**Visit note: overhead feed wagon**

The customer fits out dairy barns. His farmers feed by tractor twice a day and want smaller rounds, day and night, with nobody present. He needs an automatic feed distribution wagon that hangs from an overhead rail, is filled from above by a stationary mixer, and lays the ration on the feed table below the rail. He will take 30 a year. His own technicians install and service them, with hand tools and with wear parts from local stock.

- **Load:** 500 l level full, up to 225 kg of wet ration. It must empty within 90 s and dose 3 to 10 kg per metre of table.
- **Rail:** IPE 140, underside 3.0 m above the floor, curves down to 1.5 m radius, slopes up to 2 %. Each wagon comes with a straight 4.2 m parking length, hung 925 mm below the roof steel. There it must recharge unattended.
- **Room:** 1.5 m clear under the wagon, at most 550 mm to either side of the rail's centre on straights, and a parking bay 2.4 m long.
- **Mass:** the roof takes 600 kg for the loaded wagon.
- **Travel:** at least 15 m/min.
- **Supply:** its own 24 V battery, one hour of feeding per charge, 680 W total motor output.
- **Surroundings:** damp, dust, ammonia and acid feed; IP54.
- **Safety:** people and cows stand in its way. On touching anything at either end it must stop within the give of the part that touches. A person on the floor must be able to reach an emergency stop.

We would build it in our sheet-metal and welding shop, which has a small machine shop. At this number we can't make moulds or press tools, and two fitters assemble each wagon.

The designer's answer:

## What the brief asks in newtons

I allow 540 kg for the full wagon, so 5.3 kN hangs on the rail.

- **Travel:** 2 % slope and 2 % rolling resistance take 5300 × 0.04 = 212 N. Starting at 0.3 m/s² takes 162 N. Together that is about 375 N.
- **Floor:** 225 kg weighs 2.2 kN. Sliding friction of 0.4 takes 880 N. With feed rubbing on walls and seals I allow 1270 N.
- **Curves:** supports 1110 mm apart on a 1.5 m radius must each turn asin(555/1500) = 22°, the drive trolley 3° more, as it hangs 70 mm off its middle.

## Layout choices at the limits

| Question | Chosen | Alternative | Why it loses |
|---|---|---|---|
| Emptying | level belt floor | floor sloped 45° to one end | loses 0.5 × 0.985² × 0.596 m³ = 289 l; winning it back takes 490 mm, so 1830 mm below the rail against 1500 |
| Loosening the feed | two 300 mm toothed rollers | one 600 mm roller | about 300 mm longer: 2436 mm against 2400 |
| Traction | sprung tyre under the rail | two driven steel running wheels | 0.15 × 1325 N = 199 N against 375 |
| Curves | two swivelling trolleys | wheels fixed to the body | the rail would cross each set of wheels at 22°, or 80 mm sideways over the 200 mm between guide rollers that have 2.5 mm play a side |
| Electrics | cabinet on the end | cabinet on the side | 350 + 295 = 645 mm from the rail's centre against 550 |

The hopper is 596 mm wide inside and 865 mm high above the belt. From the end wall to the roller tips it is 985 mm long. Less the narrowing at the skirts, that holds 502 l.

## Gripping the rail

A 125 mm polyurethane wheel runs on the underside of the flange, carried by a rocker. Two springs of 640 N act 91 mm from the pivot and the wheel 82 mm from it, so the tyre presses with 1280 × 91/82 = 1420 N. The motor lies beyond the pivot and roughly balances the gearbox and wheel.

The drive force acts 24 mm above the pivot and relieves the tyre in one direction. There, at friction 0.5, the grip is 0.5 × 1280 × 91/(82 + 12) = 620 N. On a damp rail at 0.3 it is 390 N, just above the need.

The 300 W motor gives 1.19 N·m × 50 × 0.7 = 42 N·m, or about 670 N at the tyre, of which I count on 650 N where the tyre grips that well. At 2400 rpm and 50:1 the wagon travels at 18.8 m/min.

The tyre's thrust also loads the drive trolley's running wheels. The wagon therefore hangs 70 mm off that trolley's middle, opposite the tyre at 110 mm, which evens the wheels out at no more than about 1.2 kN each at rest. Braking in the direction that relieves the tyre adds 620 N × 176 mm/(2 × 160 mm) = 340 N to a wheel.

## Hanging and swivelling

Each trolley has four steel wheels on pairs of 6204 bearings, four acetal guide rollers and two drop catches. From each trolley a 20 mm shoulder screw hangs head down through a bronze bush in the wagon's bridge, which rests on a thrust bearing on the screw's head. Below the trolley a clevis and pin let the wagon swing sideways.

The drive force bends the tongue in the clevis: 690 N × 76 mm on 28 × 15.2²/6 mm³ gives 49 MPa in S355. The shoulder screw's M16 thread is weaker where it enters the clevis: 690 N × 64 mm on 244 mm³ gives 181 MPa, reversing at each start and stop. The preload that relieves it must be worked out before release. On the drive trolley the tongue's load block is welded to one cheek, since a clamped block could turn under this force.

## Moving and metering the feed

The belt runs over 114 mm lagged drums and slides on a stainless bed. It needs 1270 N × 0.0585 m = 74 N·m. An 80 W motor through 900:1 gives 0.255 × 900 × 0.42 = 96 N·m, which I rate at 95. At 3.3 rpm the belt moves 20 mm/s.

Each roller has 150 W through 20:1, which gives 7.5 N·m at 150 rpm, or 50 N at the tooth tips. The controller's firmware, which is no part of this design, must find a jam by the motor's current and reverse the roller.

All four gearmotors sit on hollow-shaft worm boxes held by torque arms, so each comes off with its end screw and its arm's anchor bolt. The floor and roller drives share one side of the body.

## Materials and processes for 30 a year

With no moulds or press tools, the shapes are mostly flat blanks, single-line bends and stepped round parts. Bends need corner reliefs, and coated parts need bare fits and threads.

| Pieces | Material | Process |
|---|---|---|
| Hopper walls, sills, posts, ribs | S235, 1.9 mm | laser, bend, weld, powder coat |
| Base channels, hood sides, bumper carriers | S235, 3 mm | laser, bend, weld where needed, powder coat |
| Bed, skirt clamp strips, motor roofs | stainless 304 | laser, bend and weld where needed, passivate |
| Swivel bridges | S355, 4.8 mm | laser, bend, weld |
| Trolley cheeks, rocker | S355, 7.9 mm | laser, ream or drill, weld |
| Running wheels, axles, drive shaft, hanger pins | C45 | turn, mill the drive shaft's keyseats, zinc plate |
| Guide rollers, bumper bushes | acetal | turn |
| Drums, rollers | S235 tube and plate, S355 stubs | saw, laser, bend, turn, mill the drive stubs' keyseats, weld |
| Cabinet and door | DC01, 1.5 mm | laser, bend, weld, powder coat |
| Skirts | EPDM, 5 mm | cut flat |

Bearings, gearmotors, drive wheel, belt, clevises and electrical devices are bought in common sizes. The four motor driver boards and the controller board are made for this wagon.

## Battery, wiring and stopping

Two 12.8 V, 50 Ah lithium iron phosphate batteries sit low in the cabinet. The motors draw 850 W at full load, or 35 A, behind a 60 A fuse; the batteries' own protection allows 50 A. Four drivers at their limit of 17 A would draw 68 A, so the firmware must also hold them to 45 A together. Lead batteries of the same case hold 40 Ah and give only about 60 % of it at this current, so 960 Wh × 0.6/850 W = 0.7 h. They fit as a stopgap, if the controller then stops at 21.6 V instead of 24 V and the charger is set for lead, and their charging gas asks for 28 × 0.05 × 12 cells × 8 mA/Ah × 40 Ah/1000 = 5.4 cm² of vent. Two labyrinth vents with 32 mm bores give 8 cm² each.

A sprung collector on the idler trolley meets charging bars at the parking place. Roller cables run inside the sill. The travel cables follow the rim and rise in slack loops to the trolley.

Both bumper switches and the stop buttons, one on each side of the cabinet, open a safety relay. It drops the motor contactor and the brake supply without the processor.

## Building and servicing it

1. Close the base channels round bed and drums, then lace and tension the belt.
2. Bolt on the hopper, then the hood, which is built round its rollers and already carries their gearmotors.
3. Add the floor gearmotor, bumpers and cabinet, then strap in the batteries and hang the door.
4. Lift the wagon to the trolleys, which are already on the rail between its buffers, and fit two pins.
5. Once the barn's run is joined on, move the pair of buffers at the hood's end to the end of that run, on two drilled 9 mm holes.

The belt can be unlaced in place. Screws at both drums set its tension and tracking.

## Check against the brief

| Target | Result |
|---|---|
| 500 l | 502 l level up to the roller tips, but at that end feed can spill through the 47 mm of height between the upper roller's tips and the bridge; to be tested |
| Filled from above | open for 1040 × 596 mm, but the rail runs over the middle and its flange would catch feed in the wheels' way; the mixer's chute must drop it beside the rail, to be worked out with the customer |
| 225 kg | floor drive met: 74 of 95 N·m; rollers in wet ration to be tested |
| Empty in 90 s | 1140 mm at 20 mm/s = 57 s; flow through the rollers to be tested |
| 3 to 10 kg/m | up to about 15 kg/m by belt speed; the low end needs a fifth of full belt speed without an encoder, to be tested |
| 15 m/min | met: 18.8 |
| 2 % slope | to be tested: on a damp rail the grip is only 390 N against 375 N; if it slips, the wagon must start more gently than at 0.3 m/s² |
| 1.5 m curves | met: the swivels have no stops, and where the rail runs 4° askew between the guide rollers, they leave 128 mm × cos 4° − 50 mm = 77.7 mm for its 73 mm |
| Parking rail | met: 925 mm below the roof steel; buffers at both ends would shut the wagon in, so the pair at the hood's end moves to the end of the barn's run at installation |
| Unattended charging | to be tested, also in frost: the batteries take no charge below 0 °C, so a barn that freezes needs them with built-in heating; the mains charger, 28.8 V for lithium iron phosphate, is not part of the wagon and must be fitted in the barn |
| 1.5 m clear below | met: 1.66 m |
| 550 mm each side | met: 485 and 362 mm |
| 2.4 m bay | met as drawn: 2.14 m over the bumper pins; the longer bumpers that are needed make it 2.36 m, and whether the last 40 mm cover the stopping error has to be worked out |
| 600 kg loaded | met by estimate: 481 kg with 256 kg assumed for the empty wagon, nearer 526 kg by the sheet gauges; to be weighed |
| One hour per charge | met by sum: of 2 × 12.8 V × 50 Ah = 1280 Wh I count on 80 %, so 1024 Wh/850 W = 1.2 h at full load; to be tested |
| 680 W | met: 300 + 80 + 2 × 150 |
| IP54, barn air | to be tested |
| Stop within the contact part's give | **missed:** 27 J/620 N = 44 mm, about 60 mm with switching delay and more on a damp rail, against a 20 mm bumper stroke; the front bar also ends 350 − 268 = 82 mm short of the hood's left edge and must be lengthened to cover it |
| Reachable stop | open: a button on each side of the cabinet, 3000 − 1340 + 180 = 1840 mm above the floor, for a raised hand, is higher than the 600 to 1700 mm that ISO 13850 recommends, so at each side a pull-cord switch must hang down to between 1500 and 1700 mm; under the cabinet the button would face down, 74 mm above the lower edge of the bumper carrier, which would hide it |
| Local parts, hand tools | met for bearings, belt and fasteners; missed for skirts, guide rollers, swivel bushes and circuit boards, of which a spare set is to come with each wagon; the customer hasn't said yet whether that will do |

Before the wagon runs among people, both bumpers need a stroke of about 130 mm: down a damp 2 % slope, which pulls with 5300 × 0.02 = 106 N, the full wagon takes 27 J/(390 N − 106 N) = 95 mm, and switching 17 mm. That is to be tested, and the wagon grows to 2.36 m. Over such a stroke a bar struck at one end would jam on its two pins, and any bar would crush its switch, whose plunger gives 20 mm; the bars therefore need guides that keep them parallel and switches that let them pass. Slowing to 15 m/min isn't enough, as that still takes 17 J/620 N = 27 mm on a dry rail. Other points stay open. The top 175 mm of feed lies above the upper roller's tips and has to fall onto it; if it hangs in the trial, that roller must sit higher. Feed will wear the paint on the hopper walls and its acid then eats the steel, so they need a stainless lining, unless the customer, still to be asked, will repaint them. Each swivel is a single load path, so a wire rope from bridge to trolley must be added at each, slack enough for the 25° turn and strong enough to catch the falling wagon. On so short a rope the jolt is many times the weight, so its thickness, its slack and its anchors in bridge and cheek have still to be worked out.

The model below has neither the longer bumpers nor the ropes nor the pull-cord switches yet, and I hold back its release for all three and for the shoulder screws' preload.

design.py (build123d, millimetres) builds the pieces and their assembly, and ends with product, the parts list, where each made piece names the folder of its shop programs. Its other words: bodies: what moves as one, the first standing still; joins: how the copies of a body hold; joints: a tree, each at 0 in the pose drawn; stops: copies that meet at the end of a range; loops: pins that close a linkage; couples: gears, screws, belts and cables; followers: pushed along until they touch; springs: their two ends; cables: drawn only; order: each copy with the way it comes from, and how far; show: about six seconds of the product at work; stands: false if it is held, hung or bolted down; mounted: what a wall, door or bench holds; carries: the load of its use; yearly: how many are made in a year; spec: the ratings, loads, sizes and flows of such a product; drives: what moves each axis; tools: tool points with their payload. Part 1 of 4:

FILE: design.py
"""Rail-hung feed distribution wagon, 500 l: belt floor, two metering rollers, friction travel drive, 24 V battery.

In the wagon's own axes X runs along the rail toward the cabinet, and +Y (right) is the drive side. Sizes along X count
from the cabinet's back, heights from the wagon's underside. In the barn it hangs with its door toward -Y.
"""

from collections import namedtuple
from math import acos, cos, degrees, hypot, pi, radians, sin, tan

from build123d import *


# Sheet and plate
THIN, SKIN, FRAME, HEAVY, PLATE, THICK, SLAB = 1.52, 1.9, 3.04, 4.76, 7.94, 12.7, 15.88  # stock gauges
BEND_RADIUS = {THIN: 2, SKIN: 2, FRAME: 3.5, HEAVY: 5.5}

# Threads, holes and keys
PITCH = {3: 0.5, 5: 0.8, 6: 1, 8: 1.25, 10: 1.5, 12: 1.75, 16: 2}
CLEAR = {3: 3.2, 5: 5.5, 6: 6.6, 8: 9, 10: 11, 12: 13, 16: 16.5, 22: 22.5, 40: 40.5}
TAPPING_PILOT = 3.8
LOCK_WASHER, SEALING_WASHER, HEAVY_WASHER = {6: 1, 8: 1.2, 10: 1.5}, 2, 6  # thickness when tight
KEYS = {14: (5, 5, 3, 2.3), 18: (6, 6, 3.5, 2.8), 20: (6, 6, 3.5, 2.8), 25: (8, 7, 4, 3.3)}  # DIN 6885: b, h, t1, t2
SLIP = 0.03  # taken off a shaft that slides into its bore
EDGE_BREAK = 0.5

# Rail: IPE 140 to EN 10365
RAIL_Z, RAIL_H, RAIL_W, RAIL_WEB, RAIL_FLANGE, RAIL_ROOT = 1340, 140, 73, 4.7, 6.9, 7
RAIL_FROM, RAIL_TO = -3000, 1200  # one length of the barn's run
RAIL_TOP, RAIL_GAUGE = RAIL_Z + RAIL_H, 42
HANGER_X = (-1410, 1100)
HANGER_TUBE, HANGER_WALL, HANGER_LENGTH = 40, 3, 900
HANGER_PLATE, HANGER_BOLTS = 160, 120
BUFFER_X, BUFFER_Y, BUFFER_D, BUFFER_L = (RAIL_FROM + 80, RAIL_TO - 80), 21, 35, 60  # a pair stops the full wagon with about 1400 N
BUFFER_STUD, BUFFER_BOLTS = 16, (32, 57)
DOCK_X, DOCK_L, DOCK_REACH, DOCK_FLAG = 790, 200, 105, 36  # charging and reference point

# Body
WALL_Y, OUTER_Y = 298, 350
STAND = OUTER_Y - WALL_Y  # ribs, sill and rim stand this far outside the load space
BASE_H, SILL_TOP, RIM_Z, RIM_LIP = 150, 265, 1000, 40
BASE_FROM, BASE_TO, BASE_TOP_FLANGE, BASE_LOW_FLANGE, BASE_END_FLANGE = -1320, 160, 47, 30, 43
HOPPER_END, POST_W, RIB_W = -1210, 60, 25
RIB_X = (-355, -875)
RIB_H = RIM_Z - RIM_LIP - SILL_TOP
FLANGE_BOLT_Y = 324
SILL_MID, SILL_L = (BASE_FROM - POST_W) / 2, -POST_W - BASE_FROM
SILL_BOLTS = (-410, -140, 140, 410)
HOOD_BOLT_Z = (318, 578, 930)
END_WALL_X, END_WALL_FLANGE, END_WALL_BOLT_X, END_WALL_BOLT_Z = -165, 93, -92, (313, 587, 840)
SLEEVE_Z, SLEEVE_D, TIE_RISE = (230, 210, 190), 14, 8  # cable ways through the right post into the sill
CABINET_RAIL_Z, CABINET_BOLT_Y, ANGLE_LEG, ANGLE_WALL, ANGLE_GAUGE = (420, 870), 262, 40, 4, 22

# Skirts
SKIRT_Y, SKIRT_T, SKIRT_H, SKIRT_SCREW_Z, STRIP_W = 250, 5, 38, 160, 20
SKIRT_FROM, SKIRT_TO = -1245, END_WALL_X - 1
SKIRT_L, SKIRT_MID = SKIRT_TO - SKIRT_FROM, (SKIRT_FROM + SKIRT_TO) / 2
SKIRT_FOLDS_Z = (148, 175, 200, 225)
SIDE_SKIRT_SCREWS, END_SKIRT_SCREWS = (-500, -250, 0, 250, 500), (-200, 0, 200)
END_SKIRT_L = 2 * SKIRT_Y - 6

# Belt floor
DRUM_Z, DRIVE_DRUM_X, TAIL_DRUM_X = 75, 15, -1245
DRUM_TUBE, DRUM_WALL, DRUM_L, DRUM_DISC_Y, DRUM_SPIGOT, DRUM_SHAFT = 108, 3.2, 584, 282, 28, 25
LAGGING = 3  # with 2600 N in each run of the belt it grips three times the full load's 1270 N
DRUM_D = DRUM_TUBE + 2 * LAGGING
BELT_W, BELT_T = 570, 3
BED_Z = DRUM_Z + DRUM_D / 2
BELT_Z = BED_Z + BELT_T
BED_FROM, BED_TO, BED_HALF, BED_FLANGE = -1180, -60, 289, 50
CROSSMEMBER_X, CROSSMEMBER_H, CROSSMEMBER_TAB = (-125, -1060), 96, 45
CROSSMEMBER_BOLT, CROSSMEMBER_BOLT_Z = 25, (52, 102)
BED_RIB_X, BED_RIB = (-350, -580, -810), (25, 45)
DRUM_SLOT = (70, 30)
TAKE_UP_Y, TAKE_UP_GUIDES, TAKE_UP_SLOT = 321.5, 76, 12  # UCT205
GUIDE_X, GUIDE_L, GUIDE_H, GUIDE_W, GUIDE_TONGUE, GUIDE_SCREWS = 12, 155, 23, 26, (11, 7), 110
GUIDE_GAP = TAKE_UP_GUIDES + 2 * GUIDE_TONGUE[1] + 0.4
BRACKET_X, BRACKET_H, BRACKET_W = (-134, -1046), 134, 44
SLIDE_FROM, SLIDE_TO, SLIDE_BOLT_X, SLIDE_BOLT_Z, SLIDE_SLOT = -55, 103, 70, 45, 27
TAIL_BOLTS = 70  # UCF205
TAKE_UP_SCREW, TAIL_SCREW = 180, 220

# Hood and metering rollers
HOOD_END, HOOD_TOP, HOOD_CHAMFER = -1613, 990, 78
COVER_TOP_BOLT_X, COVER_END_BOLT_Z, APRON_BOLT_Z = (-1260, -1375), (597, 857), (292, 346)
ROLLER_X, ROLLER_Z = -1300, (355, 675)
ROLLER_SHAFT, OVAL_BOLTS, SHAFT_HOLE = 20, 90, 30  # UCFL204
ROLLER_TIP, ROLLER_TUBE, ROLLER_WALL, ROLLER_L = 300, 48.3, 3.2, 580
BARS, BAR_TEETH, BAR_PITCH, BAR_ROOT, BAR_TOOTH, BAR_PADDLE = 4, 12, 46, 100, 20, 25
SPIDER_Y, SPIDER_HUB, SPIDER_ARM, SPIDER_REACH = (-240, 0, 240), 84, 28, 128
WRAP_RING = (60.3, 2.9, 20)
ROOF_X, ROOF_L, ROOF_RISE, ROOF_REACH, ROOF_FALL, ROOF_BOLT_X = -1385, 230, 122, 104, 24, -1440
ROOF_TAB, ROOF_SLOT = (14, 8), (5.5, 14.5)  # a tab in a slot keeps each roof from turning on its bolt
DRUM_ROOF_Z, DRUM_ROOF_TO, DRUM_ROOF_REACH, DRUM_ROOF_SCREWS = 266, 100, 100, ((-15, 290), (-45, 290))

# Worm gearmotors, faces as on VF 30, NMRV 040 and NMRV 050
Gearbox = namedtuple("Gearbox", "centres foot top length width bore hub spigot circle screw input motor_d motor_l key ratio lead")
ROLLER_GEAR = Gearbox(30, 40, 27, 80, 58, 14, 25, 50, 65, 6, 55, 62, 125, 36, 20, -1)
TRAVEL_GEAR = Gearbox(40, 50, 31, 100, 73, 18, 30, 60, 75, 6, 70, 84, 215, 45, 50, 1)
FLOOR_GEAR = Gearbox(50, 60, 34, 120, 87, 25, 40, 70, 85, 8, 75, 76, 115, 56, 900, 1)
SPIGOT_H, KEY_START = 2.5, 6
ROLLER_GEAR_Y, FLOOR_GEAR_Y = 372, 400
ROLLER_ARM_BOLT, ROLLER_ARM_FOLD, ROLLER_ARM_W = (100, -32), 72, 34  # from the roller's axis
FLOOR_ARM_BOLT, FOOT_GUSSET_X = 105, 142

# Bridges and swivels
SWIVEL_X = {"idler": -100, "drive": -1210}
BRIDGE_LOW, BRIDGE_SHOULDER, BRIDGE_TOP, GABLE_FOOT, GABLE_TOP, BRIDGE_FLANGE = 872, 983, 1095, 215, 50, 60
BRIDGE_BOLT_X, BRIDGE_BOLT_Z = -39, (894, 930)
BOSS_Z, BOSS_D, BOSS_H, BOSS_BORE, KINGPIN_D, KINGPIN_L = 1060, 50, 39.5, 25, 20, 50
BRIDGE_WINDOW, THRUST_H, STIFFENER_Z, LOCK_PIN, LOCK_PIN_Z = (42, 106), 10, 947, 5, 11
CLEVIS_Z, CLEVIS_W, CLEVIS_PIN, CLEVIS_EYE = BOSS_Z - THRUST_H + KINGPIN_L, 32, 16, 64  # DIN 71752 G16 x 32

# Trolleys, from the middle of the rail's underside
CHEEK_Y, CHEEK_L, CHEEK_TOP, CHEEK_CORNER = 46, 280, 102, 7
LUG_Z, LUG = 12, (40, 32)
CHEEK_LOW, CHEEK_FACE = LUG_Z + THICK, CHEEK_Y + PLATE
WHEEL_D, WHEEL_X, WHEEL_Y, WHEEL_SHOULDER = 80, 80, 12, 41
WHEEL_Z = RAIL_FLANGE + WHEEL_D / 2
BEARING_BORE, BEARING_D, BEARING_W = 20, 47, 14  # 6204
WHEEL_SEAT, AXLE_SPIGOT = BEARING_D - 0.02, 16  # N7 for a turning outer ring
ROLL_D, ROLL_H, ROLL_X, ROLL_Y, ROLL_PIN, ROLL_PIN_L = 50, 15.6, 100, 64, 12, 16  # 78 between the rollers passes the widest flange of EN 10034
CATCH, CATCH_Z = (50, 28), 24
TIE_Z, LOAD_BOLT_Z, TIE_D, BLOCK = -24, -70, 20, 30
TONGUE_WAIST, TONGUE_EYE, TONGUE_BLEND = 28, 38, 15
TONGUE_HEAD = (64, 15)  # spreads the drive force's bending over a long weld, between the cheeks
TONGUE_T = 15.2  # both faces milled, for the slot of the DIN 71752 clevis
TONGUE_L = RAIL_Z + LOAD_BOLT_Z - BLOCK / 2 - CLEVIS_Z - CLEVIS_EYE
STEM = {"idler": [(-38, CHEEK_LOW), (-38, -112), (38, -112), (38, CHEEK_LOW)],
        "drive": [(-46, CHEEK_LOW), (-46, -60), (40, -142), (118, -142), (118, -48), (72, -48), (72, CHEEK_LOW)]}
LOAD_BOLT_X, TIE_X = {"idler": 0, "drive": 70}, {"idler": 0, "drive": -28}
SENSOR_X, SENSOR_Z, SENSOR, SENSOR_SCREWS = 88, 79, (66, 40, 40), 46

# Travel drive
DRIVE_WHEEL_D, DRIVE_WHEEL_W, DRIVE_WHEEL_X, MOTOR_RISE = 125, 40, -110, 8
DRIVE_WHEEL_Z = -DRIVE_WHEEL_D / 2
ROCKER_Y, ROCKER_BACK, ROCKER_LOW, ROCKER_HALF, ROCKER_WEB_H = 45.5, 100, -70, 30, 88
ROCKER_PIVOT = (TIE_X["drive"] - DRIVE_WHEEL_X, TIE_Z - DRIVE_WHEEL_Z)
ANCHOR_X, ANCHOR_L = -76, 50
TRAVEL_GEAR_Y = ROCKER_Y + ANCHOR_L + FRAME + TRAVEL_GEAR.width / 2
SEAT_X, SEAT_H, SEAT_TAB, SPRING_Y, SPRING_Z, SPRING_PLAY = 97, 34, 22, 28.5, -115, 6
Spring = namedtuple("Spring", "wire outer coils free fitted")
ROCKER_SPRING = Spring(4.5, 26, 14, 121, SEAT_X - DRIVE_WHEEL_X - ROCKER_BACK - PLATE)  # 640 N each
SHAFT_END_Y, WHEEL_KEY, HUB_SCREW = 82, 32, -26

# Bumpers
BUMPER_Z, BUMPER_H, BUMPER_RETURN, BUMPER_STROKE = 95, 105, 33, 20
REAR_BUMPER_Y, FRONT_BUMPER_Y = (-362, 485), (-268, 485)
BUMPER_PIN_Y, STRIKER_Y, BUMPER_PIN_L = 232, -130, 60
BUMPER_GAP = BUMPER_PIN_L - 2.5  # a washer lies under the pin's head
CARRIER_X, CARRIER_Y, CARRIER_LOW, CARRIER_BOLT_Y, CARRIER_BOLT_Z = 277, 256, 45, 279, (68, 120)
APRON_X, APRON_KNEE, APRON_TOP, APRON_HALF, APRON_RIB = -1712, 150, 365, 309, 25
BUSH_SPIGOT, BUSH_FLANGE, BUSH_LAND, BUSH_RELIEF = 20, 3, (13, 5), 15
BUMPER_SPRING = Spring(2, 26, 7, 75, BUMPER_GAP - FRAME - BUSH_FLANGE)  # 33 N each
STRIKER_L, PLUNGER_TIP, PLUNGER_TRAVEL = 25, 34.5, 20

# Cabinet
CABINET_W, CABINET_H, CABINET_D, CABINET_Z = 600, 800, 260, 152
CABINET_MID = CABINET_Z + CABINET_H / 2
DOOR_FACE, DOOR_D, RIM_STEP, GASKET_T, GASKET_W, GASKET_SQUEEZE = 295, 31.5, 16, 8, 11, 2.6
SEAL_X = DOOR_FACE - THIN - GASKET_T + GASKET_SQUEEZE
HINGE_X, HINGE_Y, HINGE_Z, HINGE_PIN, DOOR_SWING = 269.5, 294, (-350, 350), 4, 120  # hidden under the door's flange, heights from the middle
STAY_X, STAY_Y, STAY_Z, STAY_EYE, STAY_SWING = 225, 40, 345, 10, 115  # the wire that catches the door
LATCH_Y, LATCH_Z, LATCH_GRIP, CAM_REACH, CAM_W = -264, (-297, 297), DOOR_FACE - CABINET_D + THIN, 29, 24
VENT_Z, HASP_Z = -347, 362
GLAND_X, GLAND_Z = 45, (308, 350, 392, 434, 476)
BACK_GLAND_Y, BACK_GLAND_Z, AERIAL_X = (-90, 90, 150), 920, 130
BACK_VENTS, BACK_VENT_THREAD = ((260, 230), (-200, 922)), 40  # air in beside the batteries, their gas out under the top
FLOOR_FITTING_X, ISOLATOR_Y, FLOOR_GLAND_Y = 218, 110, -185
STOP_X, STOP_Z = 190, 180  # a stop button on each side, as low as the cabinet allows
BATTERY, BATTERY_X, TRAY_LIP, STRAP_W, STRAP_BOLT_Y = (165, 197, 170), 95, 25, 30, 218
PANEL_X, PANEL_HALF, PANEL_FOOT, PANEL_Z = 24, 242, 278, (385, 900)
DIN_Z, DIN_L, DIN_SCREWS = 640, 460, 440
BOARD_T, STANDOFF_L, STANDOFF_D = 1.6, 10, 4.2
DRIVER, DRIVER_HOLES, DRIVER_Z = (100, 70), (90, 60), 480
DRIVER_Y = {"floor": -174, "lower": -58, "upper": 58, "travel": 174}
DRIVER_PLUGS = {"supply": (0, 26), "motor": (0, -26), "control": (41, 0)}
CONTROLLER, CONTROLLER_HOLES, CONTROLLER_Z = (140, 90), (130, 80), 815
CONTROLLER_PLUGS = {"floor": (-42, -36), "lower": (-14, -36), "upper": (14, -36), "travel": (42, -36), "supply": (-48, 36),
                    "safety": (-28, 36), "sensor": (-9, 36), "radio": (14, 36), "encoder": (42, 36)}
BOARD_X = PANEL_X - SKIN + STANDOFF_L

# Turned pieces: (diameter, length) of each step from z = 0
RUNNING_WHEEL = [(WHEEL_D, 25), (68, 6)]
WHEEL_AXLE = [(AXLE_SPIGOT - SLIP, 7.5), (26, 6), (BEARING_BORE + 0.01, 2 * BEARING_W), (19, 1.3), (BEARING_BORE + 0.01, 2.7)]
GUIDE_ROLLER = [(ROLL_D, ROLL_H)]
TIE_SPACER = [(TIE_D - 0.08, 2 * CHEEK_Y)]
ANCHOR_SPACER = [(20, ANCHOR_L)]
SPRING_GUIDE = [(15, ROCKER_SPRING.fitted - SPRING_PLAY)]
DRIVE_SHAFT = [(ROLLER_SHAFT - SLIP, SHAFT_END_Y + TRAVEL_GEAR_Y - TRAVEL_GEAR.width / 2 - SPIGOT_H), (TRAVEL_GEAR.bore - SLIP, TRAVEL_GEAR.width + 4)]
HANGER_PIN = [(22, 4), (CLEVIS_PIN - 0.08, CLEVIS_W + 0.2), (15.2, 1.1), (CLEVIS_PIN - 0.08, 3)]
SWIVEL_BOSS = [(BOSS_D, BOSS_H)]
SWIVEL_BUSH = [(BOSS_BORE + 0.05, BOSS_H - 0.5)]
BUMPER_BUSH = [(BUSH_SPIGOT + 0.08, FRAME), (30, BUSH_FLANGE), (20, BUMPER_SPRING.fitted - BUMPER_STROKE)]
DRUM_STUB_Y, ROLLER_STUB_Y = DRUM_DISC_Y - 12, 264
DRUM_STUB = [(DRUM_SPIGOT - 0.2, 12), (35, 12), (DRUM_SHAFT - SLIP, 57)]
DRUM_DRIVE_STUB = [*DRUM_STUB[:2], (DRUM_SHAFT - SLIP, FLOOR_GEAR_Y + FLOOR_GEAR.width / 2 + 1.5 - DRUM_STUB_Y - 24)]
DRUM_SPACER = [(32, FLOOR_GEAR_Y - FLOOR_GEAR.width / 2 - SPIGOT_H - TAKE_UP_Y - 19.8)]
ROLLER_STUB = [(ROLLER_TUBE - 2 * ROLLER_WALL - 0.2, 32), (ROLLER_SHAFT - SLIP, 41)]
ROLLER_DRIVE_STUB = [ROLLER_STUB[0], (ROLLER_SHAFT - SLIP, ROLLER_GEAR_Y - ROLLER_GEAR.width / 2 - SPIGOT_H - ROLLER_STUB_Y - 32),
                     (ROLLER_GEAR.bore - SLIP, ROLLER_GEAR.width + 4)]
END_THREAD, AXLE_THREAD, GUIDE_THREAD = (6, 14), (10, 21), (8, 15)  # size, depth

X, Y, Z = Vector(1, 0, 0), Vector(0, 1, 0), Vector(0, 0, 1)
BOTH = (-1, 1)


# ---------------------------------------------------------------- features

def cross(x):
    """Sketch plane (y, z) at x, facing +X."""
    return Plane.YZ.offset(x)


def side(y):
    """Sketch plane (x, z) at y, facing -Y."""
    return Plane.XZ.offset(-y)


def level(z):
    """Sketch plane (x, y) at z, facing +Z."""
    return Plane.XY.offset(z)


def polar(radius, angle):
    return radius * cos(radians(angle)), radius * sin(radians(angle))


def corners(width, height):
    return [(u * width / 2, v * height / 2) for u in BOTH for v in BOTH]


def setback(gauge):
    """From the outside corner of a square bend to the flat."""
    return gauge + BEND_RADIUS[gauge]


def fold(plane, line, gauge, length):
    """Adds folded sheet: one face follows the line, the metal lies to its left, each corner is a bend."""
    near = [Vector(*point) for point in line]
    ways = [(b - a).normalized() for a, b in zip(near, near[1:])]
    lefts = [Z.cross(way) for way in ways]
    far = [p + (a + b) * (gauge / (1 + a.dot(b))) for p, a, b in zip(near, lefts[:1] + lefts, lefts + lefts[-1:])]
    with BuildSketch() as section:
        Polygon(*near, *far[::-1], align=None)
        for k in range(1, len(near) - 1):
            inner, outer = (far[k], near[k]) if ways[k - 1].cross(ways[k]).Z > 0 else (near[k], far[k])
            fillet(section.vertices().sort_by_distance(inner)[0], BEND_RADIUS[gauge])
            fillet(section.vertices().sort_by_distance(outer)[0], setback(gauge))
    extrude(plane * section.sketch, length, dir=plane.z_dir)


def pad(plane, outline, length, radius=0, mode=Mode.ADD):
    """Extrudes a polygon, its corners rounded by radius."""
    with BuildSketch() as shape:
        Polygon(*outline, align=None)
        if radius:
            fillet(shape.vertices(), radius)
    extrude(plane * shape.sketch, length, dir=plane.z_dir, mode=mode)


def block(xs, ys, zs, mode=Mode.ADD):
    """A box between two values on each axis."""
    with Locations(tuple(sum(span) / 2 for span in (xs, ys, zs))):
        Box(*(abs(b - a) for a, b in (xs, ys, zs)), mode=mode)


def rounds(plane, centres, diameter, length, mode=Mode.ADD):
    """Cylinders that stand on the plane."""
    with BuildSketch() as circles:
        with Locations(*centres):
            Circle(diameter / 2)
    extrude(plane * circles.sketch, length, dir=plane.z_dir, mode=mode)


def disc(diameter, start, end, mode=Mode.ADD):
    """A cylinder on the Z axis."""
    rounds(level(start), [(0, 0)], diameter, end - start, mode)


def holes(plane, centres, diameter, reach=10):
    """Holes through what lies within reach of the plane."""
    rounds(plane.offset(-reach), centres, diameter, 2 * reach, Mode.SUBTRACT)


def slots(plane, centres, length, width, angle=0, reach=10):
    with BuildSketch() as outline:
        with Locations(*centres):
            SlotOverall(length, width, rotation=angle)
    extrude(plane * outline.sketch, reach, both=True, mode=Mode.SUBTRACT)


def spin(outline, plane=Plane.XY, mode=Mode.ADD):
    """Revolves (radius, height) points about the plane's normal."""
    with BuildSketch(Plane.XZ) as half:
        Polygon(*outline, align=None)
    revolve(plane * half.sketch, Axis(plane.origin, plane.z_dir), mode=mode)


def overall(steps):
    return sum(length for _, length in steps)


def is_groove(steps, k):
    return 0 < k < len(steps) - 1 and steps[k][0] < min(steps[k - 1][0], steps[k + 1][0])


def contour(steps):
    """(radius, height) along a stepped shaft; outside corners are chamfered, except beside a circlip groove."""
    points, z = [], 0
    for k, (diameter, length) in enumerate(steps):
        r = diameter / 2
        free = [not 0 <= n < len(steps) or steps[n][0] < diameter and not is_groove(steps, n) for n in (k - 1, k + 1)]
        points += [(r - EDGE_BREAK, z), (r, z + EDGE_BREAK)] if free[0] else [(r, z)]
        z += length
        points += [(r, z - EDGE_BREAK), (r - EDGE_BREAK, z)] if free[1] else [(r, z)]
    return points


def shaft(steps):
    spin([(0, 0), *contour(steps), (0, overall(steps))])


def bore(diameter, length):
    """A through bore on the Z axis with a lead-in at each mouth."""
    r, c = diameter / 2, EDGE_BREAK
    spin([(0, 0), (r + c, 0), (r, c), (r, length - c), (r + c, length), (0, length)], mode=Mode.SUBTRACT)


def drilled_depth(size, depth):
    return depth + 3 * PITCH[size]


def tapped(plane, size, depth):
    """A blind tapped hole that goes in against the plane's normal."""
    core, deep = (size - PITCH[size]) / 2, drilled_depth(size, depth)
    spin([(0, 0), (size / 2, 0), (size / 2, -depth), (core, -depth), (core, -deep), (0, -deep - core * tan(radians(20)))], plane, Mode.SUBTRACT)


def keyseat(diameter, start, length):
    """A keyseat on the +Y side of a shaft along Z."""
    width, _, depth, _ = KEYS[diameter]
    slots(side(diameter / 2), [(0, start + length / 2)], length, width, 90, depth)


def keyed_bore(diameter, start, end):
    width, _, _, depth = KEYS[diameter]
    disc(diameter, start, end, Mode.SUBTRACT)
    block((-width / 2, width / 2), (0, diameter / 2 + depth), (start, end), Mode.SUBTRACT)


def gear_screws(gear, turn=0):
    return [polar(gear.circle / 2, 45 + 90 * k + turn) for k in range(4)]


def gear_face(gear, turn=0):
    """Pilot and screw holes for a gearbox's side flange."""
    holes(level(0), [(0, 0)], gear.spigot + 0.4, FRAME)
    holes(level(0), gear_screws(gear, turn), CLEAR[gear.screw], FRAME)


def sheet_corners(part, gauge, axis):
    """The edges across a sheet's thickness, in groups along the axis."""
    return part.edges().filter_by(lambda edge: abs(edge.length - gauge) < 0.001).group_by(axis)


def other_hand(piece):
    with BuildPart() as part:
        mirror(piece, about=Plane.XZ)
    return part.part


# ---------------------------------------------------------------- rail fittings

def make_hanger_tube():
    with BuildPart() as part:
        with BuildSketch():
            RectangleRounded(HANGER_TUBE, HANGER_TUBE, 2 * HANGER_WALL)
            RectangleRounded(HANGER_TUBE - 2 * HANGER_WALL, HANGER_TUBE - 2 * HANGER_WALL, HANGER_WALL, mode=Mode.SUBTRACT)
        extrude(amount=HANGER_LENGTH)
    return part.part


def make_hanger_plate():
    vent = 14
    with BuildPart() as part:
        with BuildSketch():
            RectangleRounded(HANGER_PLATE, RAIL_W, 6)
        extrude(amount=THICK)
        holes(level(0), corners(HANGER_BOLTS, RAIL_GAUGE), CLEAR[8], THICK)
        holes(level(0), [(0, 0)], vent, THICK)
    return part.part


def make_buffer_bracket():
    reach, leg, high = 40, 72, 50
    with BuildPart() as part:
        fold(level(-high / 2), [(0, reach), (0, 0), (leg, 0)], HEAVY, high)
        holes(cross(0), [(BUFFER_Y, 0)], CLEAR[8])
        holes(side(0), [(x, 0) for x in BUFFER_BOLTS], CLEAR[8])
    return part.part


SENSOR_Y = CHEEK_FACE + SENSOR[2] / 2
DOCK_BOLTS = [(s * HANGER_BOLTS / 2, s * RAIL_GAUGE / 2) for s in BOTH]
DOCK_SCREWS = [(s * HANGER_BOLTS / 2, SENSOR_Y) for s in BOTH]


def make_dock_plate():
    """Carries the charging plate; its lip is the flag for the reference sensor."""
    with BuildPart() as part:
        fold(cross(-DOCK_L / 2), [(-SENSOR_Y, -DOCK_FLAG), (-SENSOR_Y, 0), (DOCK_REACH, 0)], FRAME, DOCK_L)
        holes(level(0), DOCK_BOLTS, CLEAR[8])
        holes(level(0), DOCK_SCREWS, CLEAR[6])
    return part.part


# ---------------------------------------------------------------- trolleys

def cheek_plate(kind):
    half = CHEEK_L / 2
    pad(level(0), [*STEM[kind], (half, CHEEK_LOW), (half, CHEEK_TOP), (-half, CHEEK_TOP), (-half, CHEEK_LOW)], PLATE, CHEEK_CORNER)
    holes(level(0), [(s * WHEEL_X, WHEEL_Z) for s in BOTH], AXLE_SPIGOT)
    holes(level(0), [(TIE_X[kind], TIE_Z)], CLEAR[12])
    holes(level(0), [(LOAD_BOLT_X[kind], LOAD_BOLT_Z)], CLEAR[16])


def make_idler_cheek():
    with BuildPart() as part:
        cheek_plate("idler")
        holes(level(0), [(SENSOR_X + s * SENSOR_SCREWS / 2, SENSOR_Z) for s in BOTH], 5)
    return part.part


def make_drive_cheek():
    with BuildPart() as part:
        cheek_plate("drive")
        with BuildSketch():
            with Locations((SEAT_X + PLATE / 2 - 0.15, SPRING_Z + 0.15)):
                Rectangle(PLATE + 0.3, SEAT_TAB + 0.3)
        extrude(amount=PLATE, mode=Mode.SUBTRACT)
    return part.part


def make_guide_lug():
    with BuildPart() as part:
        with BuildSketch() as outline:
            Rectangle(*LUG, align=(Align.CENTER, Align.MIN))
            fillet(outline.vertices().group_by(Axis.Y)[-1], 8)
        extrude(amount=THICK)
        holes(level(0), [(0, ROLL_Y - CHEEK_Y)], 10, THICK)
    return part.part


def make_drop_catch():
    with BuildPart() as part:
        with BuildSketch() as outline:
            Rectangle(*CATCH, align=(Align.CENTER, Align.MAX))
            fillet(outline.vertices().group_by(Axis.Y)[0], 8)
        extrude(amount=PLATE)
    return part.part


def make_running_wheel():
    seat, shoulder, width = WHEEL_SEAT / 2, WHEEL_SHOULDER / 2, overall(RUNNING_WHEEL)
    with BuildPart() as part:
        shaft(RUNNING_WHEEL)
        spin([(0, 0), (seat + EDGE_BREAK, 0), (seat, EDGE_BREAK), (seat, 2 * BEARING_W), (shoulder, 2 * BEARING_W), (shoulder, width), (0, width)], mode=Mode.SUBTRACT)
    return part.part


def make_wheel_axle():
    with BuildPart() as part:
        shaft(WHEEL_AXLE)
        tapped(Plane.YX, *AXLE_THREAD)
    return part.part


def sleeve(steps, inside):
    with BuildPart() as part:
        shaft(steps)
        bore(inside, overall(steps))
    return part.part


PLASTIC_BORE, BUSH_BORE, SPACER_BORE = ROLL_PIN + 0.2, KINGPIN_D + 0.15, DRUM_SHAFT + 0.2  # the first two running on bought pins


def make_guide_roller():
    return sleeve(GUIDE_ROLLER, PLASTIC_BORE)


def make_tie_spacer():
    return sleeve(TIE_SPACER, CLEAR[12])


def make_load_block():
    with BuildPart() as part:
        Box(BLOCK, BLOCK, 2 * CHEEK_Y)
        Hole(CLEAR[16] / 2)
    return part.part


def make_hanger_tongue(thickness=TONGUE_T):
    with BuildPart() as part:
        with BuildSketch() as outline:
            Circle(TONGUE_EYE / 2)
            Rectangle(TONGUE_WAIST, TONGUE_L, align=(Align.CENTER, Align.MIN))
            with Locations((0, TONGUE_L)):
                Rectangle(*TONGUE_HEAD, align=(Align.CENTER, Align.MAX))
            fillet(outline.vertices().filter_by(lambda corner: abs(abs(corner.X) - TONGUE_WAIST / 2) < 0.001), TONGUE_BLEND)
        extrude(amount=thickness / 2, both=True)
        holes(level(0), [(0, 0)], CLEVIS_PIN)
    return part.part


def make_hanger_pin():
    with BuildPart() as part:
        shaft(HANGER_PIN)
    return part.part


def make_rocker_arm():
    """About the drive wheel's axis."""
    nose, (pivot_x, pivot_z) = ANCHOR_X - 18, ROCKER_PIVOT
    with BuildPart() as part:
        with BuildSketch() as outline:
            Polygon((nose, -18), (-40, -ROCKER_HALF), (45, -ROCKER_HALF), (ROCKER_BACK - 20, ROCKER_LOW), (ROCKER_BACK, ROCKER_LOW),
                    (ROCKER_BACK, pivot_z + 18), (pivot_x - 16, pivot_z + 18), (40, ROCKER_HALF), (-40, ROCKER_HALF), (nose, 18), align=None)
            fillet(outline.vertices().sort_by_distance((ROCKER_BACK, ROCKER_LOW))[1:], 10)
        extrude(amount=PLATE)
        holes(level(0), [(0, 0)], SHAFT_HOLE)
        holes(level(0), [ROCKER_PIVOT], TIE_D)
        holes(level(0), [(s * OVAL_BOLTS / 2, 0) for s in BOTH] + [(ANCHOR_X, 0)], CLEAR[10])
    return part.part


def make_rocker_web():
    with BuildPart() as part:
        with BuildSketch():
            RectangleRounded(2 * ROCKER_Y - PLATE, ROCKER_WEB_H, 3)
        extrude(amount=PLATE)
    return part.part


def make_spring_seat():
    with BuildPart() as part:
        with BuildSketch():
            Rectangle(2 * CHEEK_Y - 0.4, SEAT_H)
            Rectangle(2 * CHEEK_FACE, SEAT_TAB)
        extrude(amount=PLATE)
        holes(level(0), [(s * SPRING_Y, 0) for s in BOTH], CLEAR[8])
    return part.part


def make_spring_guide():
    with BuildPart() as part:
        shaft(SPRING_GUIDE)
        tapped(Plane.YX, *GUIDE_THREAD)
    return part.part


def tube(outer, wall, length):
    with BuildPart() as part:
        with BuildSketch():
            Circle(outer / 2)
            Circle(outer / 2 - wall, mode=Mode.SUBTRACT)
        extrude(amount=length)
    return part.part


def make_rocker_spring():
    return tube(ROCKER_SPRING.outer, ROCKER_SPRING.wire, ROCKER_SPRING.fitted)


DRIVE_SHAFT_KEYS = [(ROLLER_SHAFT, SHAFT_END_Y - WHEEL_KEY / 2, WHEEL_KEY), (TRAVEL_GEAR.bore, DRIVE_SHAFT[0][1] + KEY_START, TRAVEL_GEAR.key)]


def keyed_shaft(steps, seats):
    with BuildPart() as part:
        shaft(steps)
        for seat in seats:
            keyseat(*seat)
        tapped(level(overall(steps)), *END_THREAD)
    return part.part


def make_drive_shaft():
    return keyed_shaft(DRIVE_SHAFT, DRIVE_SHAFT_KEYS)


def make_travel_torque_plate():
    with BuildPart() as part:
        with BuildSketch() as outline:
            Circle(TRAVEL_GEAR.circle / 2 + 10)
            SlotCenterPoint((ANCHOR_X / 2, 0), (ANCHOR_X, 0), 36)
            fillet(outline.vertices().filter_by_position(Axis.X, ANCHOR_X + 1, 0), 10)
        extrude(amount=FRAME)
        gear_face(TRAVEL_GEAR, MOTOR_RISE)
        holes(level(0), [(ANCHOR_X, 0)], CLEAR[10])
    return part.part


def make_anchor_spacer():
    return sleeve(ANCHOR_SPACER, CLEAR[10])


# ---------------------------------------------------------------- base and belt floor

CROSSMEMBER_HOLES = [(x + s * CROSSMEMBER_BOLT, z) for x, s in zip(CROSSMEMBER_X, (1, -1)) for z in CROSSMEMBER_BOLT_Z]
GUIDE_HOLES = [(GUIDE_X + u, DRUM_Z + v) for u, v in corners(GUIDE_SCREWS, GUIDE_GAP + GUIDE_H)]
SLIDE_HOLES = [(TAIL_DRUM_X + SLIDE_BOLT_X, DRUM_Z + s * SLIDE_BOLT_Z) for s in BOTH]
FLANGE_BOLT = FLANGE_BOLT_Y - WALL_Y


def make_base_channel_right():
    """Pieces of the body's sides have y = 0 on the wall's inner face."""
    relief, top = 10, BASE_H - FRAME
    with BuildPart() as part:
        fold(cross(BASE_FROM), [(-BASE_LOW_FLANGE, 0), (FRAME, 0), (FRAME, top), (BASE_TOP_FLANGE, top)], FRAME, BASE_TO - relief - BASE_FROM)
        fold(level(relief), [(BASE_TO, -BASE_END_FLANGE), (BASE_TO, FRAME), (BASE_TO - relief, FRAME)], FRAME, BASE_H - 2 * relief)
        slots(side(0), [(DRIVE_DRUM_X, DRUM_Z), (TAIL_DRUM_X, DRUM_Z)], *DRUM_SLOT)
        holes(side(0), CROSSMEMBER_HOLES + GUIDE_HOLES + SLIDE_HOLES, CLEAR[8])
        holes(level(top), [(SILL_MID + x, FLANGE_BOLT) for x in SILL_BOLTS] + [(DRIVE_DRUM_X + FLOOR_ARM_BOLT, FLANGE_BOLT)], CLEAR[8])
        holes(cross(BASE_TO), [(CARRIER_BOLT_Y - WALL_Y, z) for z in CARRIER_BOLT_Z], CLEAR[8])
    return part.part


def make_base_channel_left():
    return other_hand(make_base_channel_right())


def under_flange(*lower):
    """A plate that stands on the base channel's web and meets its top flange, about the drums' height."""
    top, clip = BASE_H - FRAME - DRUM_Z, 6
    pad(level(-PLATE / 2), [*lower, (BRACKET_W, top), (clip, top), (0, top - clip)], PLATE)


def make_tension_bracket():
    with BuildPart() as part:
        under_flange((0, -BRACKET_H / 2), (BRACKET_W, -BRACKET_H / 2))
        fillet(part.edges().filter_by(Axis.Z).sort_by_distance((BRACKET_W, -BRACKET_H / 2))[0], 4)
        holes(level(0), [(TAKE_UP_Y - WALL_Y - FRAME, 0)], CLEAR[12])
    return part.part


def make_foot_gusset():
    with BuildPart() as part:
        under_flange((0, -20), (8, -20), (BRACKET_W, 62))
    return part.part


def make_slide_lug():
    with BuildPart() as part:
        with BuildSketch() as outline:
            Rectangle(BRACKET_W - THICK, BRACKET_H, align=(Align.MIN, Align.CENTER))
            fillet(outline.vertices().group_by(Axis.X)[-1], 4)
        extrude(amount=PLATE / 2, both=True)
    return part.part


def make_tail_slide():
    with BuildPart() as part:
        with BuildSketch() as outline:
            with Locations(((SLIDE_FROM + SLIDE_TO) / 2, 0)):
                Rectangle(SLIDE_TO - SLIDE_FROM, BRACKET_H)
            fillet(outline.vertices().group_by(Axis.X)[0], 4)
        extrude(amount=THICK)
        holes(level(0), [(0, 0)], SHAFT_HOLE, THICK)
        holes(level(0), corners(TAIL_BOLTS, TAIL_BOLTS), 10, THICK)
        slots(level(0), [(SLIDE_BOLT_X, s * SLIDE_BOLT_Z) for s in BOTH], SLIDE_SLOT, CLEAR[8], reach=THICK)
    return part.part


def make_take_up_guide():
    """Its back lies on z = 0; the tongue runs in the slot of a UCT205 housing."""
    tongue_w, tongue_h = GUIDE_TONGUE
    with BuildPart() as part:
        pad(cross(-GUIDE_L / 2), [(0, 0), (GUIDE_H, 0), (GUIDE_H, GUIDE_W), (-tongue_h, GUIDE_W), (-tongue_h, GUIDE_W - tongue_w), (0, GUIDE_W - tongue_w)], GUIDE_L)
        holes(level(0), [(s * GUIDE_SCREWS / 2, GUIDE_H / 2) for s in BOTH], 8, GUIDE_W)
    return part.part


def make_bed():
    rear, front = CROSSMEMBER_X
    flat = BED_HALF - setback(SKIN) - SKIN
    with BuildPart() as part:
        block((BED_FROM, BED_TO), (-flat, flat), (-SKIN, 0))
        fold(cross(front), [(BED_HALF, -BED_FLANGE), (BED_HALF, 0), (-BED_HALF, 0), (-BED_HALF, -BED_FLANGE)], SKIN, rear - front)
    return part.part


def make_crossmember():
    relief, flange = 8, 40
    with BuildPart() as part:
        fold(level(-CROSSMEMBER_H), [(CROSSMEMBER_TAB, WALL_Y), (0, WALL_Y), (0, -WALL_Y), (CROSSMEMBER_TAB, -WALL_Y)], SKIN, CROSSMEMBER_H - relief)
        fold(side(WALL_Y - relief), [(flange, 0), (0, 0), (0, -relief)], SKIN, 2 * (WALL_Y - relief))
        holes(side(0), [(CROSSMEMBER_BOLT, z - BED_Z + SKIN) for z in CROSSMEMBER_BOLT_Z], CLEAR[8], WALL_Y)
    return part.part


def make_bed_rib():
    (flange, web), half = BED_RIB, BED_HALF - setback(SKIN)
    with BuildPart() as part:
        fold(side(half), [(flange, 0), (0, 0), (0, -web)], SKIN, 2 * half)
    return part.part


def make_drum_tube():
    return tube(DRUM_TUBE, DRUM_WALL, DRUM_L)


def make_drum_disc():
    vent = 8
    with BuildPart() as part:
        disc(DRUM_TUBE - 2 * DRUM_WALL - 0.2, 0, PLATE)
        holes(level(0), [(0, 0)], DRUM_SPIGOT)
        holes(level(0), [(36, 0)], vent)
    return part.part


def make_drum_stub():
    with BuildPart() as part:
        shaft(DRUM_STUB)
    return part.part


DRUM_STUB_KEY = (DRUM_SHAFT, FLOOR_GEAR_Y - FLOOR_GEAR.width / 2 - SPIGOT_H + KEY_START - DRUM_STUB_Y, FLOOR_GEAR.key)


def make_drum_drive_stub():
    return keyed_shaft(DRUM_DRIVE_STUB, [DRUM_STUB_KEY])


def make_floor_torque_arm():
    """In the gearbox's own axes, its face on z = 0; the slotted lip follows the take-up."""
    half, lip, end = FLOOR_GEAR.circle / 2 + 8, BASE_H - DRUM_Z, -FLOOR_ARM_BOLT - 32
    inward = FLOOR_GEAR_Y - FLOOR_GEAR.width / 2 - FLANGE_BOLT_Y
    with BuildPart() as part:
        with BuildSketch() as outline:
            Polygon((-half, -half), (half, -half), (half, half), (end, half), (end, 20), align=None)
            fillet(outline.vertices().sort_by_distance((end, half))[1:], 10)
        extrude(amount=-FRAME)
        fold(cross(end), [(lip + FRAME, -inward - 14), (lip + FRAME, 0), (half, 0)], FRAME, 90)
        gear_face(FLOOR_GEAR)
        slots(side(lip), [(-FLOOR_ARM_BOLT, -inward)], 48, CLEAR[8])
    return part.part


def make_drum_spacer():
    return sleeve(DRUM_SPACER, SPACER_BORE)


def make_drum_roof():
    tab, lip, relief = 38, 18, 6
    with BuildPart() as part:
        fold(cross(-POST_W), [(relief, 0), (DRUM_ROOF_REACH, 0), (DRUM_ROOF_REACH, -lip)], THIN, DRUM_ROOF_TO + POST_W)
        fold(cross(-POST_W), [(0, tab), (0, 0), (relief, 0)], THIN, POST_W)
        fillet(sheet_corners(part, THIN, Axis.Z)[0], 6)
        holes(side(0), [(x, z - DRUM_ROOF_Z) for x, z in DRUM_ROOF_SCREWS], CLEAR[5])
    return part.part


# ---------------------------------------------------------------- hopper

def make_side_wall_right():
    with BuildPart() as part:
        fold(cross(HOPPER_END), [(STAND, RIM_Z - RIM_LIP), (STAND, RIM_Z), (0, RIM_Z), (0, BASE_H)], SKIN, -HOPPER_END)
        block((BASE_FROM, HOPPER_END), (0, SKIN), (BASE_H, SILL_TOP))
        holes(side(0), [(END_WALL_BOLT_X, z) for z in END_WALL_BOLT_Z], CLEAR[8])
        holes(side(0), [(SWIVEL_X["idler"] + BRIDGE_BOLT_X, z) for z in BRIDGE_BOLT_Z], CLEAR[10])
    return part.part


def make_side_wall_left():
    return other_hand(make_side_wall_right())


def make_sill():
    height = SILL_TOP - BASE_H
    with BuildPart() as part:
        fold(cross(-SILL_L / 2), [(SKIN, 0), (STAND, 0), (STAND, height), (SKIN, height)], SKIN, SILL_L)
        holes(level(0), [(x, FLANGE_BOLT) for x in SILL_BOLTS], CLEAR[8])
    return part.part


def post_channel():
    height = RIM_Z - RIM_LIP - BASE_H
    fold(level(0), [(0, SKIN), (0, STAND), (-POST_W, STAND), (-POST_W, SKIN)], SKIN, height)
    block((-SKIN, 0), (SKIN, STAND - setback(SKIN) - 1), (height, height + RIM_LIP - setback(SKIN)))  # shuts the rim's end


def make_post_right():
    with BuildPart() as part:
        post_channel()
        holes(cross(0), [(FLANGE_BOLT, z - BASE_H) for z in SLEEVE_Z], SLEEVE_D, POST_W)
        holes(side(STAND), [(x, z - BASE_H) for x, z in DRUM_ROOF_SCREWS], TAPPING_PILOT)
    return part.part


def make_post_left():
    with BuildPart() as part:
        post_channel()
        mirror(about=Plane.XZ, mode=Mode.REPLACE)
    return part.part


def make_rib():
    with BuildPart() as part:
        fold(level(-RIB_H / 2), [(0, SKIN), (0, STAND), (-RIB_W, STAND)], SKIN, RIB_H)
    return part.part


def make_end_rib_right():
    with BuildPart() as part:
        fold(level(0), [(RIB_W, STAND), (0, STAND), (0, SKIN)], SKIN, RIB_H)
        holes(cross(0), [(FLANGE_BOLT, z - SILL_TOP) for z in HOOD_BOLT_Z], CLEAR[8])
    return part.part


def make_end_rib_left():
    return other_hand(make_end_rib_right())


def make_cabinet_rail():
    length = 2 * WALL_Y
    with BuildPart() as part:
        pad(level(-length / 2), [(0, 0), (ANGLE_LEG, 0), (ANGLE_LEG, ANGLE_WALL), (ANGLE_WALL, ANGLE_WALL), (ANGLE_WALL, ANGLE_LEG), (0, ANGLE_LEG)], length)
        holes(cross(0), [(ANGLE_GAUGE, s * CABINET_BOLT_Y) for s in BOTH], CLEAR[8])
    return part.part


def make_end_wall():
    flange_from, flange_to, flat = SKIRT_FOLDS_Z[-1] + 5, BRIDGE_LOW - 8, WALL_Y - setback(SKIN) - 1
    low, knee, shoulder, _ = SKIRT_FOLDS_Z
    with BuildPart() as part:
        block((0, SKIN), (-flat, flat), (low, RIM_Z))
        fold(level(flange_from), [(END_WALL_FLANGE, WALL_Y), (0, WALL_Y), (0, -WALL_Y), (END_WALL_FLANGE, -WALL_Y)], SKIN, flange_to - flange_from)
        holes(side(0), [(END_WALL_BOLT_X - END_WALL_X, z) for z in END_WALL_BOLT_Z], CLEAR[8], WALL_Y)
        holes(cross(0), [(y, SKIRT_SCREW_Z) for y in END_SKIRT_SCREWS], TAPPING_PILOT)
    return part.part


def make_skirt_carrier():
    low, knee, shoulder, top = SKIRT_FOLDS_Z
    inward = SKIRT_Y + SKIRT_T + SKIN - WALL_Y
    with BuildPart() as part:
        fold(cross(-SKIRT_L / 2), [(inward, low), (inward, knee), (0, shoulder), (0, top)], SKIN, SKIRT_L)
        holes(side(inward), [(x, SKIRT_SCREW_Z) for x in SIDE_SKIRT_SCREWS], TAPPING_PILOT)
    return part.part


def pierced_strip(length, low, high, gauge, screws):
    with BuildPart() as part:
        pad(level(0), [(-length / 2, low), (length / 2, low), (length / 2, high), (-length / 2, high)], gauge, 2)
        holes(level(0), [(x, 0) for x in screws], CLEAR[5])
    return part.part


SKIRT_EDGES = (BELT_Z - SKIRT_SCREW_Z, BELT_Z - SKIRT_SCREW_Z + SKIRT_H)


def make_side_skirt():
    return pierced_strip(SKIRT_L, *SKIRT_EDGES, SKIRT_T, SIDE_SKIRT_SCREWS)


def make_end_skirt():
    return pierced_strip(END_SKIRT_L, *SKIRT_EDGES, SKIRT_T, END_SKIRT_SCREWS)


def make_side_clamp_strip():
    return pierced_strip(SKIRT_L, -STRIP_W / 2, STRIP_W / 2, SKIN, SIDE_SKIRT_SCREWS)


def make_end_clamp_strip():
    return pierced_strip(END_SKIRT_L, -STRIP_W / 2, STRIP_W / 2, SKIN, END_SKIRT_SCREWS)


def make_bridge():
    """About the underside of the swivel boss."""
    low, shoulder, top = (z - BOSS_Z for z in (BRIDGE_LOW, BRIDGE_SHOULDER, BRIDGE_TOP))
    face, (window_w, window_h) = HEAVY / 2, BRIDGE_WINDOW
    with BuildPart() as part:
        fold(level(low), [(-BRIDGE_FLANGE, -WALL_Y), (face, -WALL_Y), (face, WALL_Y), (-BRIDGE_FLANGE, WALL_Y)], HEAVY, shoulder - low)
        pad(cross(-face), [(-GABLE_FOOT, shoulder), (GABLE_FOOT, shoulder), (GABLE_TOP, top), (-GABLE_TOP, top)], HEAVY)
        block((-face, face), (-BOSS_D / 2, BOSS_D / 2), (0, top), Mode.SUBTRACT)
        slots(cross(0), [(0, 0)], 2 * window_h, window_w, 90)
        holes(side(0), [(BRIDGE_BOLT_X, z - BOSS_Z) for z in BRIDGE_BOLT_Z], CLEAR[10], WALL_Y)
    return part.part


def make_bridge_stiffener():
    """Takes the travel drive's push from the gable to the walls."""
    back, half, clip = -HEAVY / 2, WALL_Y - HEAVY, 8
    with BuildPart() as part:
        pad(level(0), [(back, clip - half), (back, half - clip), (back - clip, half), (2 - BRIDGE_FLANGE, half), (2 - BRIDGE_FLANGE, -half), (back - clip, -half)], HEAVY)
    return part.part


def make_swivel_boss():
    return sleeve(SWIVEL_BOSS, BOSS_BORE)


def make_swivel_bush():
    return sleeve(SWIVEL_BUSH, BUSH_BORE)


# ---------------------------------------------------------------- hood and metering rollers

def hood_plate():
    inset, relief = setback(FRAME) + 2, 12
    rear, front, low, top = HOPPER_END - inset, HOOD_END + inset, SILL_TOP + inset, HOOD_TOP - inset
    knee_x, knee_z = HOOD_END + HOOD_CHAMFER, HOOD_TOP - HOOD_CHAMFER
    pad(side(FRAME), [(rear, low), (rear, top), (knee_x - inset + 1, top), (front, knee_z + inset - 1), (front, low)], FRAME)
    fold(level(SILL_TOP + relief), [(rear, 0), (HOPPER_END, 0), (HOPPER_END, STAND)], FRAME, HOOD_TOP - SILL_TOP - 2 * relief)
    fold(level(SILL_TOP + relief), [(HOOD_END, STAND), (HOOD_END, 0), (front, 0)], FRAME, knee_z - SILL_TOP - relief)
    fold(cross(knee_x), [(STAND, HOOD_TOP), (0, HOOD_TOP), (0, top)], FRAME, HOPPER_END - relief - knee_x)
    fold(cross(HOOD_END + relief), [(0, low), (0, SILL_TOP), (STAND, SILL_TOP)], FRAME, HOPPER_END - HOOD_END - 2 * relief)
    holes(side(0), [(ROLLER_X, z) for z in ROLLER_Z], SHAFT_HOLE)
    holes(side(0), [(ROLLER_X, z + s * OVAL_BOLTS / 2) for z in ROLLER_Z for s in BOTH], CLEAR[10])
    holes(side(0), [(SWIVEL_X["drive"] + BRIDGE_BOLT_X, z) for z in BRIDGE_BOLT_Z], CLEAR[10])
    holes(cross(HOPPER_END), [(FLANGE_BOLT, z) for z in HOOD_BOLT_Z], CLEAR[8])
    holes(cross(HOOD_END), [(FLANGE_BOLT, z) for z in COVER_END_BOLT_Z + APRON_BOLT_Z], CLEAR[8])
    holes(level(HOOD_TOP), [(x, FLANGE_BOLT) for x in COVER_TOP_BOLT_X], CLEAR[8])


ARM_HOLES = [(ROLLER_X - ROLLER_ARM_BOLT[0], z + ROLLER_ARM_BOLT[1]) for z in ROLLER_Z]
ROOF_HOLES = [(ROOF_BOLT_X, z + ROOF_RISE) for z in ROLLER_Z]


def make_hood_side_right():
    with BuildPart() as part:
        hood_plate()
        holes(side(0), ARM_HOLES + ROOF_HOLES, CLEAR[8])
        with BuildSketch(side(FRAME)):
            with Locations(*((ROOF_X + (ROOF_L + setback(THIN)) / 2, z + ROOF_TAB[0] / 2) for _, z in ROOF_HOLES)):
                Rectangle(*ROOF_SLOT)
        extrude(amount=FRAME, mode=Mode.SUBTRACT)
    return part.part


def make_hood_side_left():
    with BuildPart() as part:
        hood_plate()
        mirror(about=Plane.XZ, mode=Mode.REPLACE)
    return part.part

def make_hood_cover():
    chamfer_leg = HOOD_CHAMFER - 1
    with BuildPart() as part:
        fold(side(OUTER_Y), [(HOOD_END, SILL_TOP), (HOOD_END, HOOD_TOP - chamfer_leg), (HOOD_END + chamfer_leg, HOOD_TOP), (HOPPER_END - 5, HOOD_TOP)], THIN, 2 * OUTER_Y)
        holes(level(HOOD_TOP), [(x, s * FLANGE_BOLT_Y) for x in COVER_TOP_BOLT_X for s in BOTH], CLEAR[8])
        holes(cross(HOOD_END), [(s * FLANGE_BOLT_Y, z) for z in COVER_END_BOLT_Z + APRON_BOLT_Z for s in BOTH], CLEAR[8])
    return part.part


def make_wrap_ring():
    return tube(*WRAP_RING)


def make_roller_tube():
    return tube(ROLLER_TUBE, ROLLER_WALL, ROLLER_L)


def make_roller_spider():
    with BuildPart() as part:
        with BuildSketch() as outline:
            Circle(SPIDER_HUB / 2)
            with PolarLocations(0, BARS):
                Rectangle(SPIDER_REACH, SPIDER_ARM, align=(Align.MIN, Align.MAX))
            fillet([v for v in outline.vertices() if hypot(v.X, v.Y) < SPIDER_HUB], 6)
            Circle(ROLLER_TUBE / 2 + 0.1, mode=Mode.SUBTRACT)
        extrude(amount=HEAVY / 2, both=True)
    return part.part


def make_toothed_bar():
    half, tip, land = BAR_TEETH * BAR_PITCH / 2, ROLLER_TIP / 2, 4
    with BuildPart() as part:
        fold(level(-half), [(BAR_ROOT, BAR_PADDLE), (BAR_ROOT, 0), (tip - BAR_TOOTH, 0)], FRAME, 2 * half)
        with BuildSketch(side(FRAME)):
            with Locations((tip - BAR_TOOTH / 2, 0)):
                with GridLocations(0, BAR_PITCH, 1, BAR_TEETH):
                    Polygon((-BAR_TOOTH / 2, -BAR_PITCH / 3), (BAR_TOOTH / 2, -land / 2), (BAR_TOOTH / 2, land / 2), (-BAR_TOOTH / 2, BAR_PITCH / 3), align=None)
        extrude(amount=FRAME)
    return part.part


def make_roller_stub():
    with BuildPart() as part:
        shaft(ROLLER_STUB)
    return part.part


ROLLER_STUB_KEY = (ROLLER_GEAR.bore, overall(ROLLER_DRIVE_STUB[:2]) + KEY_START, ROLLER_GEAR.key)


def make_roller_drive_stub():
    return keyed_shaft(ROLLER_DRIVE_STUB, [ROLLER_STUB_KEY])


def make_roller_torque_arm():
    """In the gearbox's own axes, its face on z = 0; the foot is bolted to the hood."""
    (bolt_x, bolt_y), wall = ROLLER_ARM_BOLT, WALL_Y + FRAME - ROLLER_GEAR_Y + ROLLER_GEAR.width / 2
    half, low = ROLLER_GEAR.circle / 2 + 5, bolt_y - ROLLER_ARM_W / 2
    with BuildPart() as part:
        with BuildSketch() as outline:
            Polygon((-half, low), (half, low), (half, half), (-half, half), align=None)
            fillet(outline.vertices().sort_by_distance((half, low))[1:], 10)
        extrude(amount=-FRAME)
        fold(side(low + ROLLER_ARM_W), [(half, -FRAME), (ROLLER_ARM_FOLD, -FRAME), (ROLLER_ARM_FOLD, wall), (bolt_x + 15, wall)], FRAME, ROLLER_ARM_W)
        gear_face(ROLLER_GEAR)
        holes(level(wall), [ROLLER_ARM_BOLT], CLEAR[8])
    return part.part


def make_roller_roof():
    (above, tab), below, end = ROOF_TAB, 20, ROOF_L / 2 + BEND_RADIUS[THIN]
    with BuildPart() as part:
        fold(cross(-ROOF_L / 2), [(0, above), (0, -below), (ROOF_REACH, -below - ROOF_FALL)], THIN, ROOF_L)
        fillet(sheet_corners(part, THIN, Axis.Y)[-1], 10)
        fold(level(0), [(0, 0), (end, 0), (end, -tab)], THIN, above)
        holes(side(0), [(ROOF_BOLT_X - ROOF_X, 0)], CLEAR[8])
    return part.part


# ---------------------------------------------------------------- bumpers

def bumper_holes(plane):
    holes(plane, [(s * BUMPER_PIN_Y, BUMPER_Z) for s in BOTH], BUSH_SPIGOT)
    holes(plane, [(STRIKER_Y, BUMPER_Z)], CLEAR[12])


def make_bumper_carrier():
    """Ties the ends of the base channels together and bears the cabinet's floor."""
    depth, leg = CARRIER_X - BASE_TO, CARRIER_Y - FRAME
    with BuildPart() as part:
        fold(level(CARRIER_LOW), [(0, WALL_Y), (0, leg), (depth, leg), (depth, -leg), (0, -leg), (0, -WALL_Y)], FRAME, CABINET_Z - CARRIER_LOW)
        holes(cross(0), [(s * CARRIER_BOLT_Y, z) for s in BOTH for z in CARRIER_BOLT_Z], CLEAR[8])
        bumper_holes(cross(depth))
    return part.part


def make_apron():
    """Leads the feed down under the hood, and carries the front bumper."""
    out, ear = APRON_X - HOOD_END + THIN, SILL_TOP + 10
    with BuildPart() as part:
        fold(side(APRON_HALF), [(out, CARRIER_LOW), (out, APRON_KNEE), (0, SILL_TOP - 3), (0, APRON_TOP)], FRAME, 2 * APRON_HALF)
        block((-FRAME, 0), (-OUTER_Y + 8, OUTER_Y - 8), (ear, APRON_TOP))
        holes(cross(0), [(s * FLANGE_BOLT_Y, z) for s in BOTH for z in APRON_BOLT_Z], CLEAR[8])
        bumper_holes(cross(out))
    return part.part


def make_apron_rib():
    """Stiffens the apron's edge, and props it against the underside of the hood."""
    out, prop = APRON_X - HOOD_END + THIN, 50
    top = 3 * -out / (SILL_TOP - 3 - APRON_KNEE)
    with BuildPart() as part:
        pad(level(0), [(out, CARRIER_LOW), (out + APRON_RIB, CARRIER_LOW), (out + APRON_RIB, APRON_KNEE - 10), (prop, SILL_TOP - 10), (prop, SILL_TOP), (top, SILL_TOP),
                       (out, APRON_KNEE)], FRAME, 4)
    return part.part
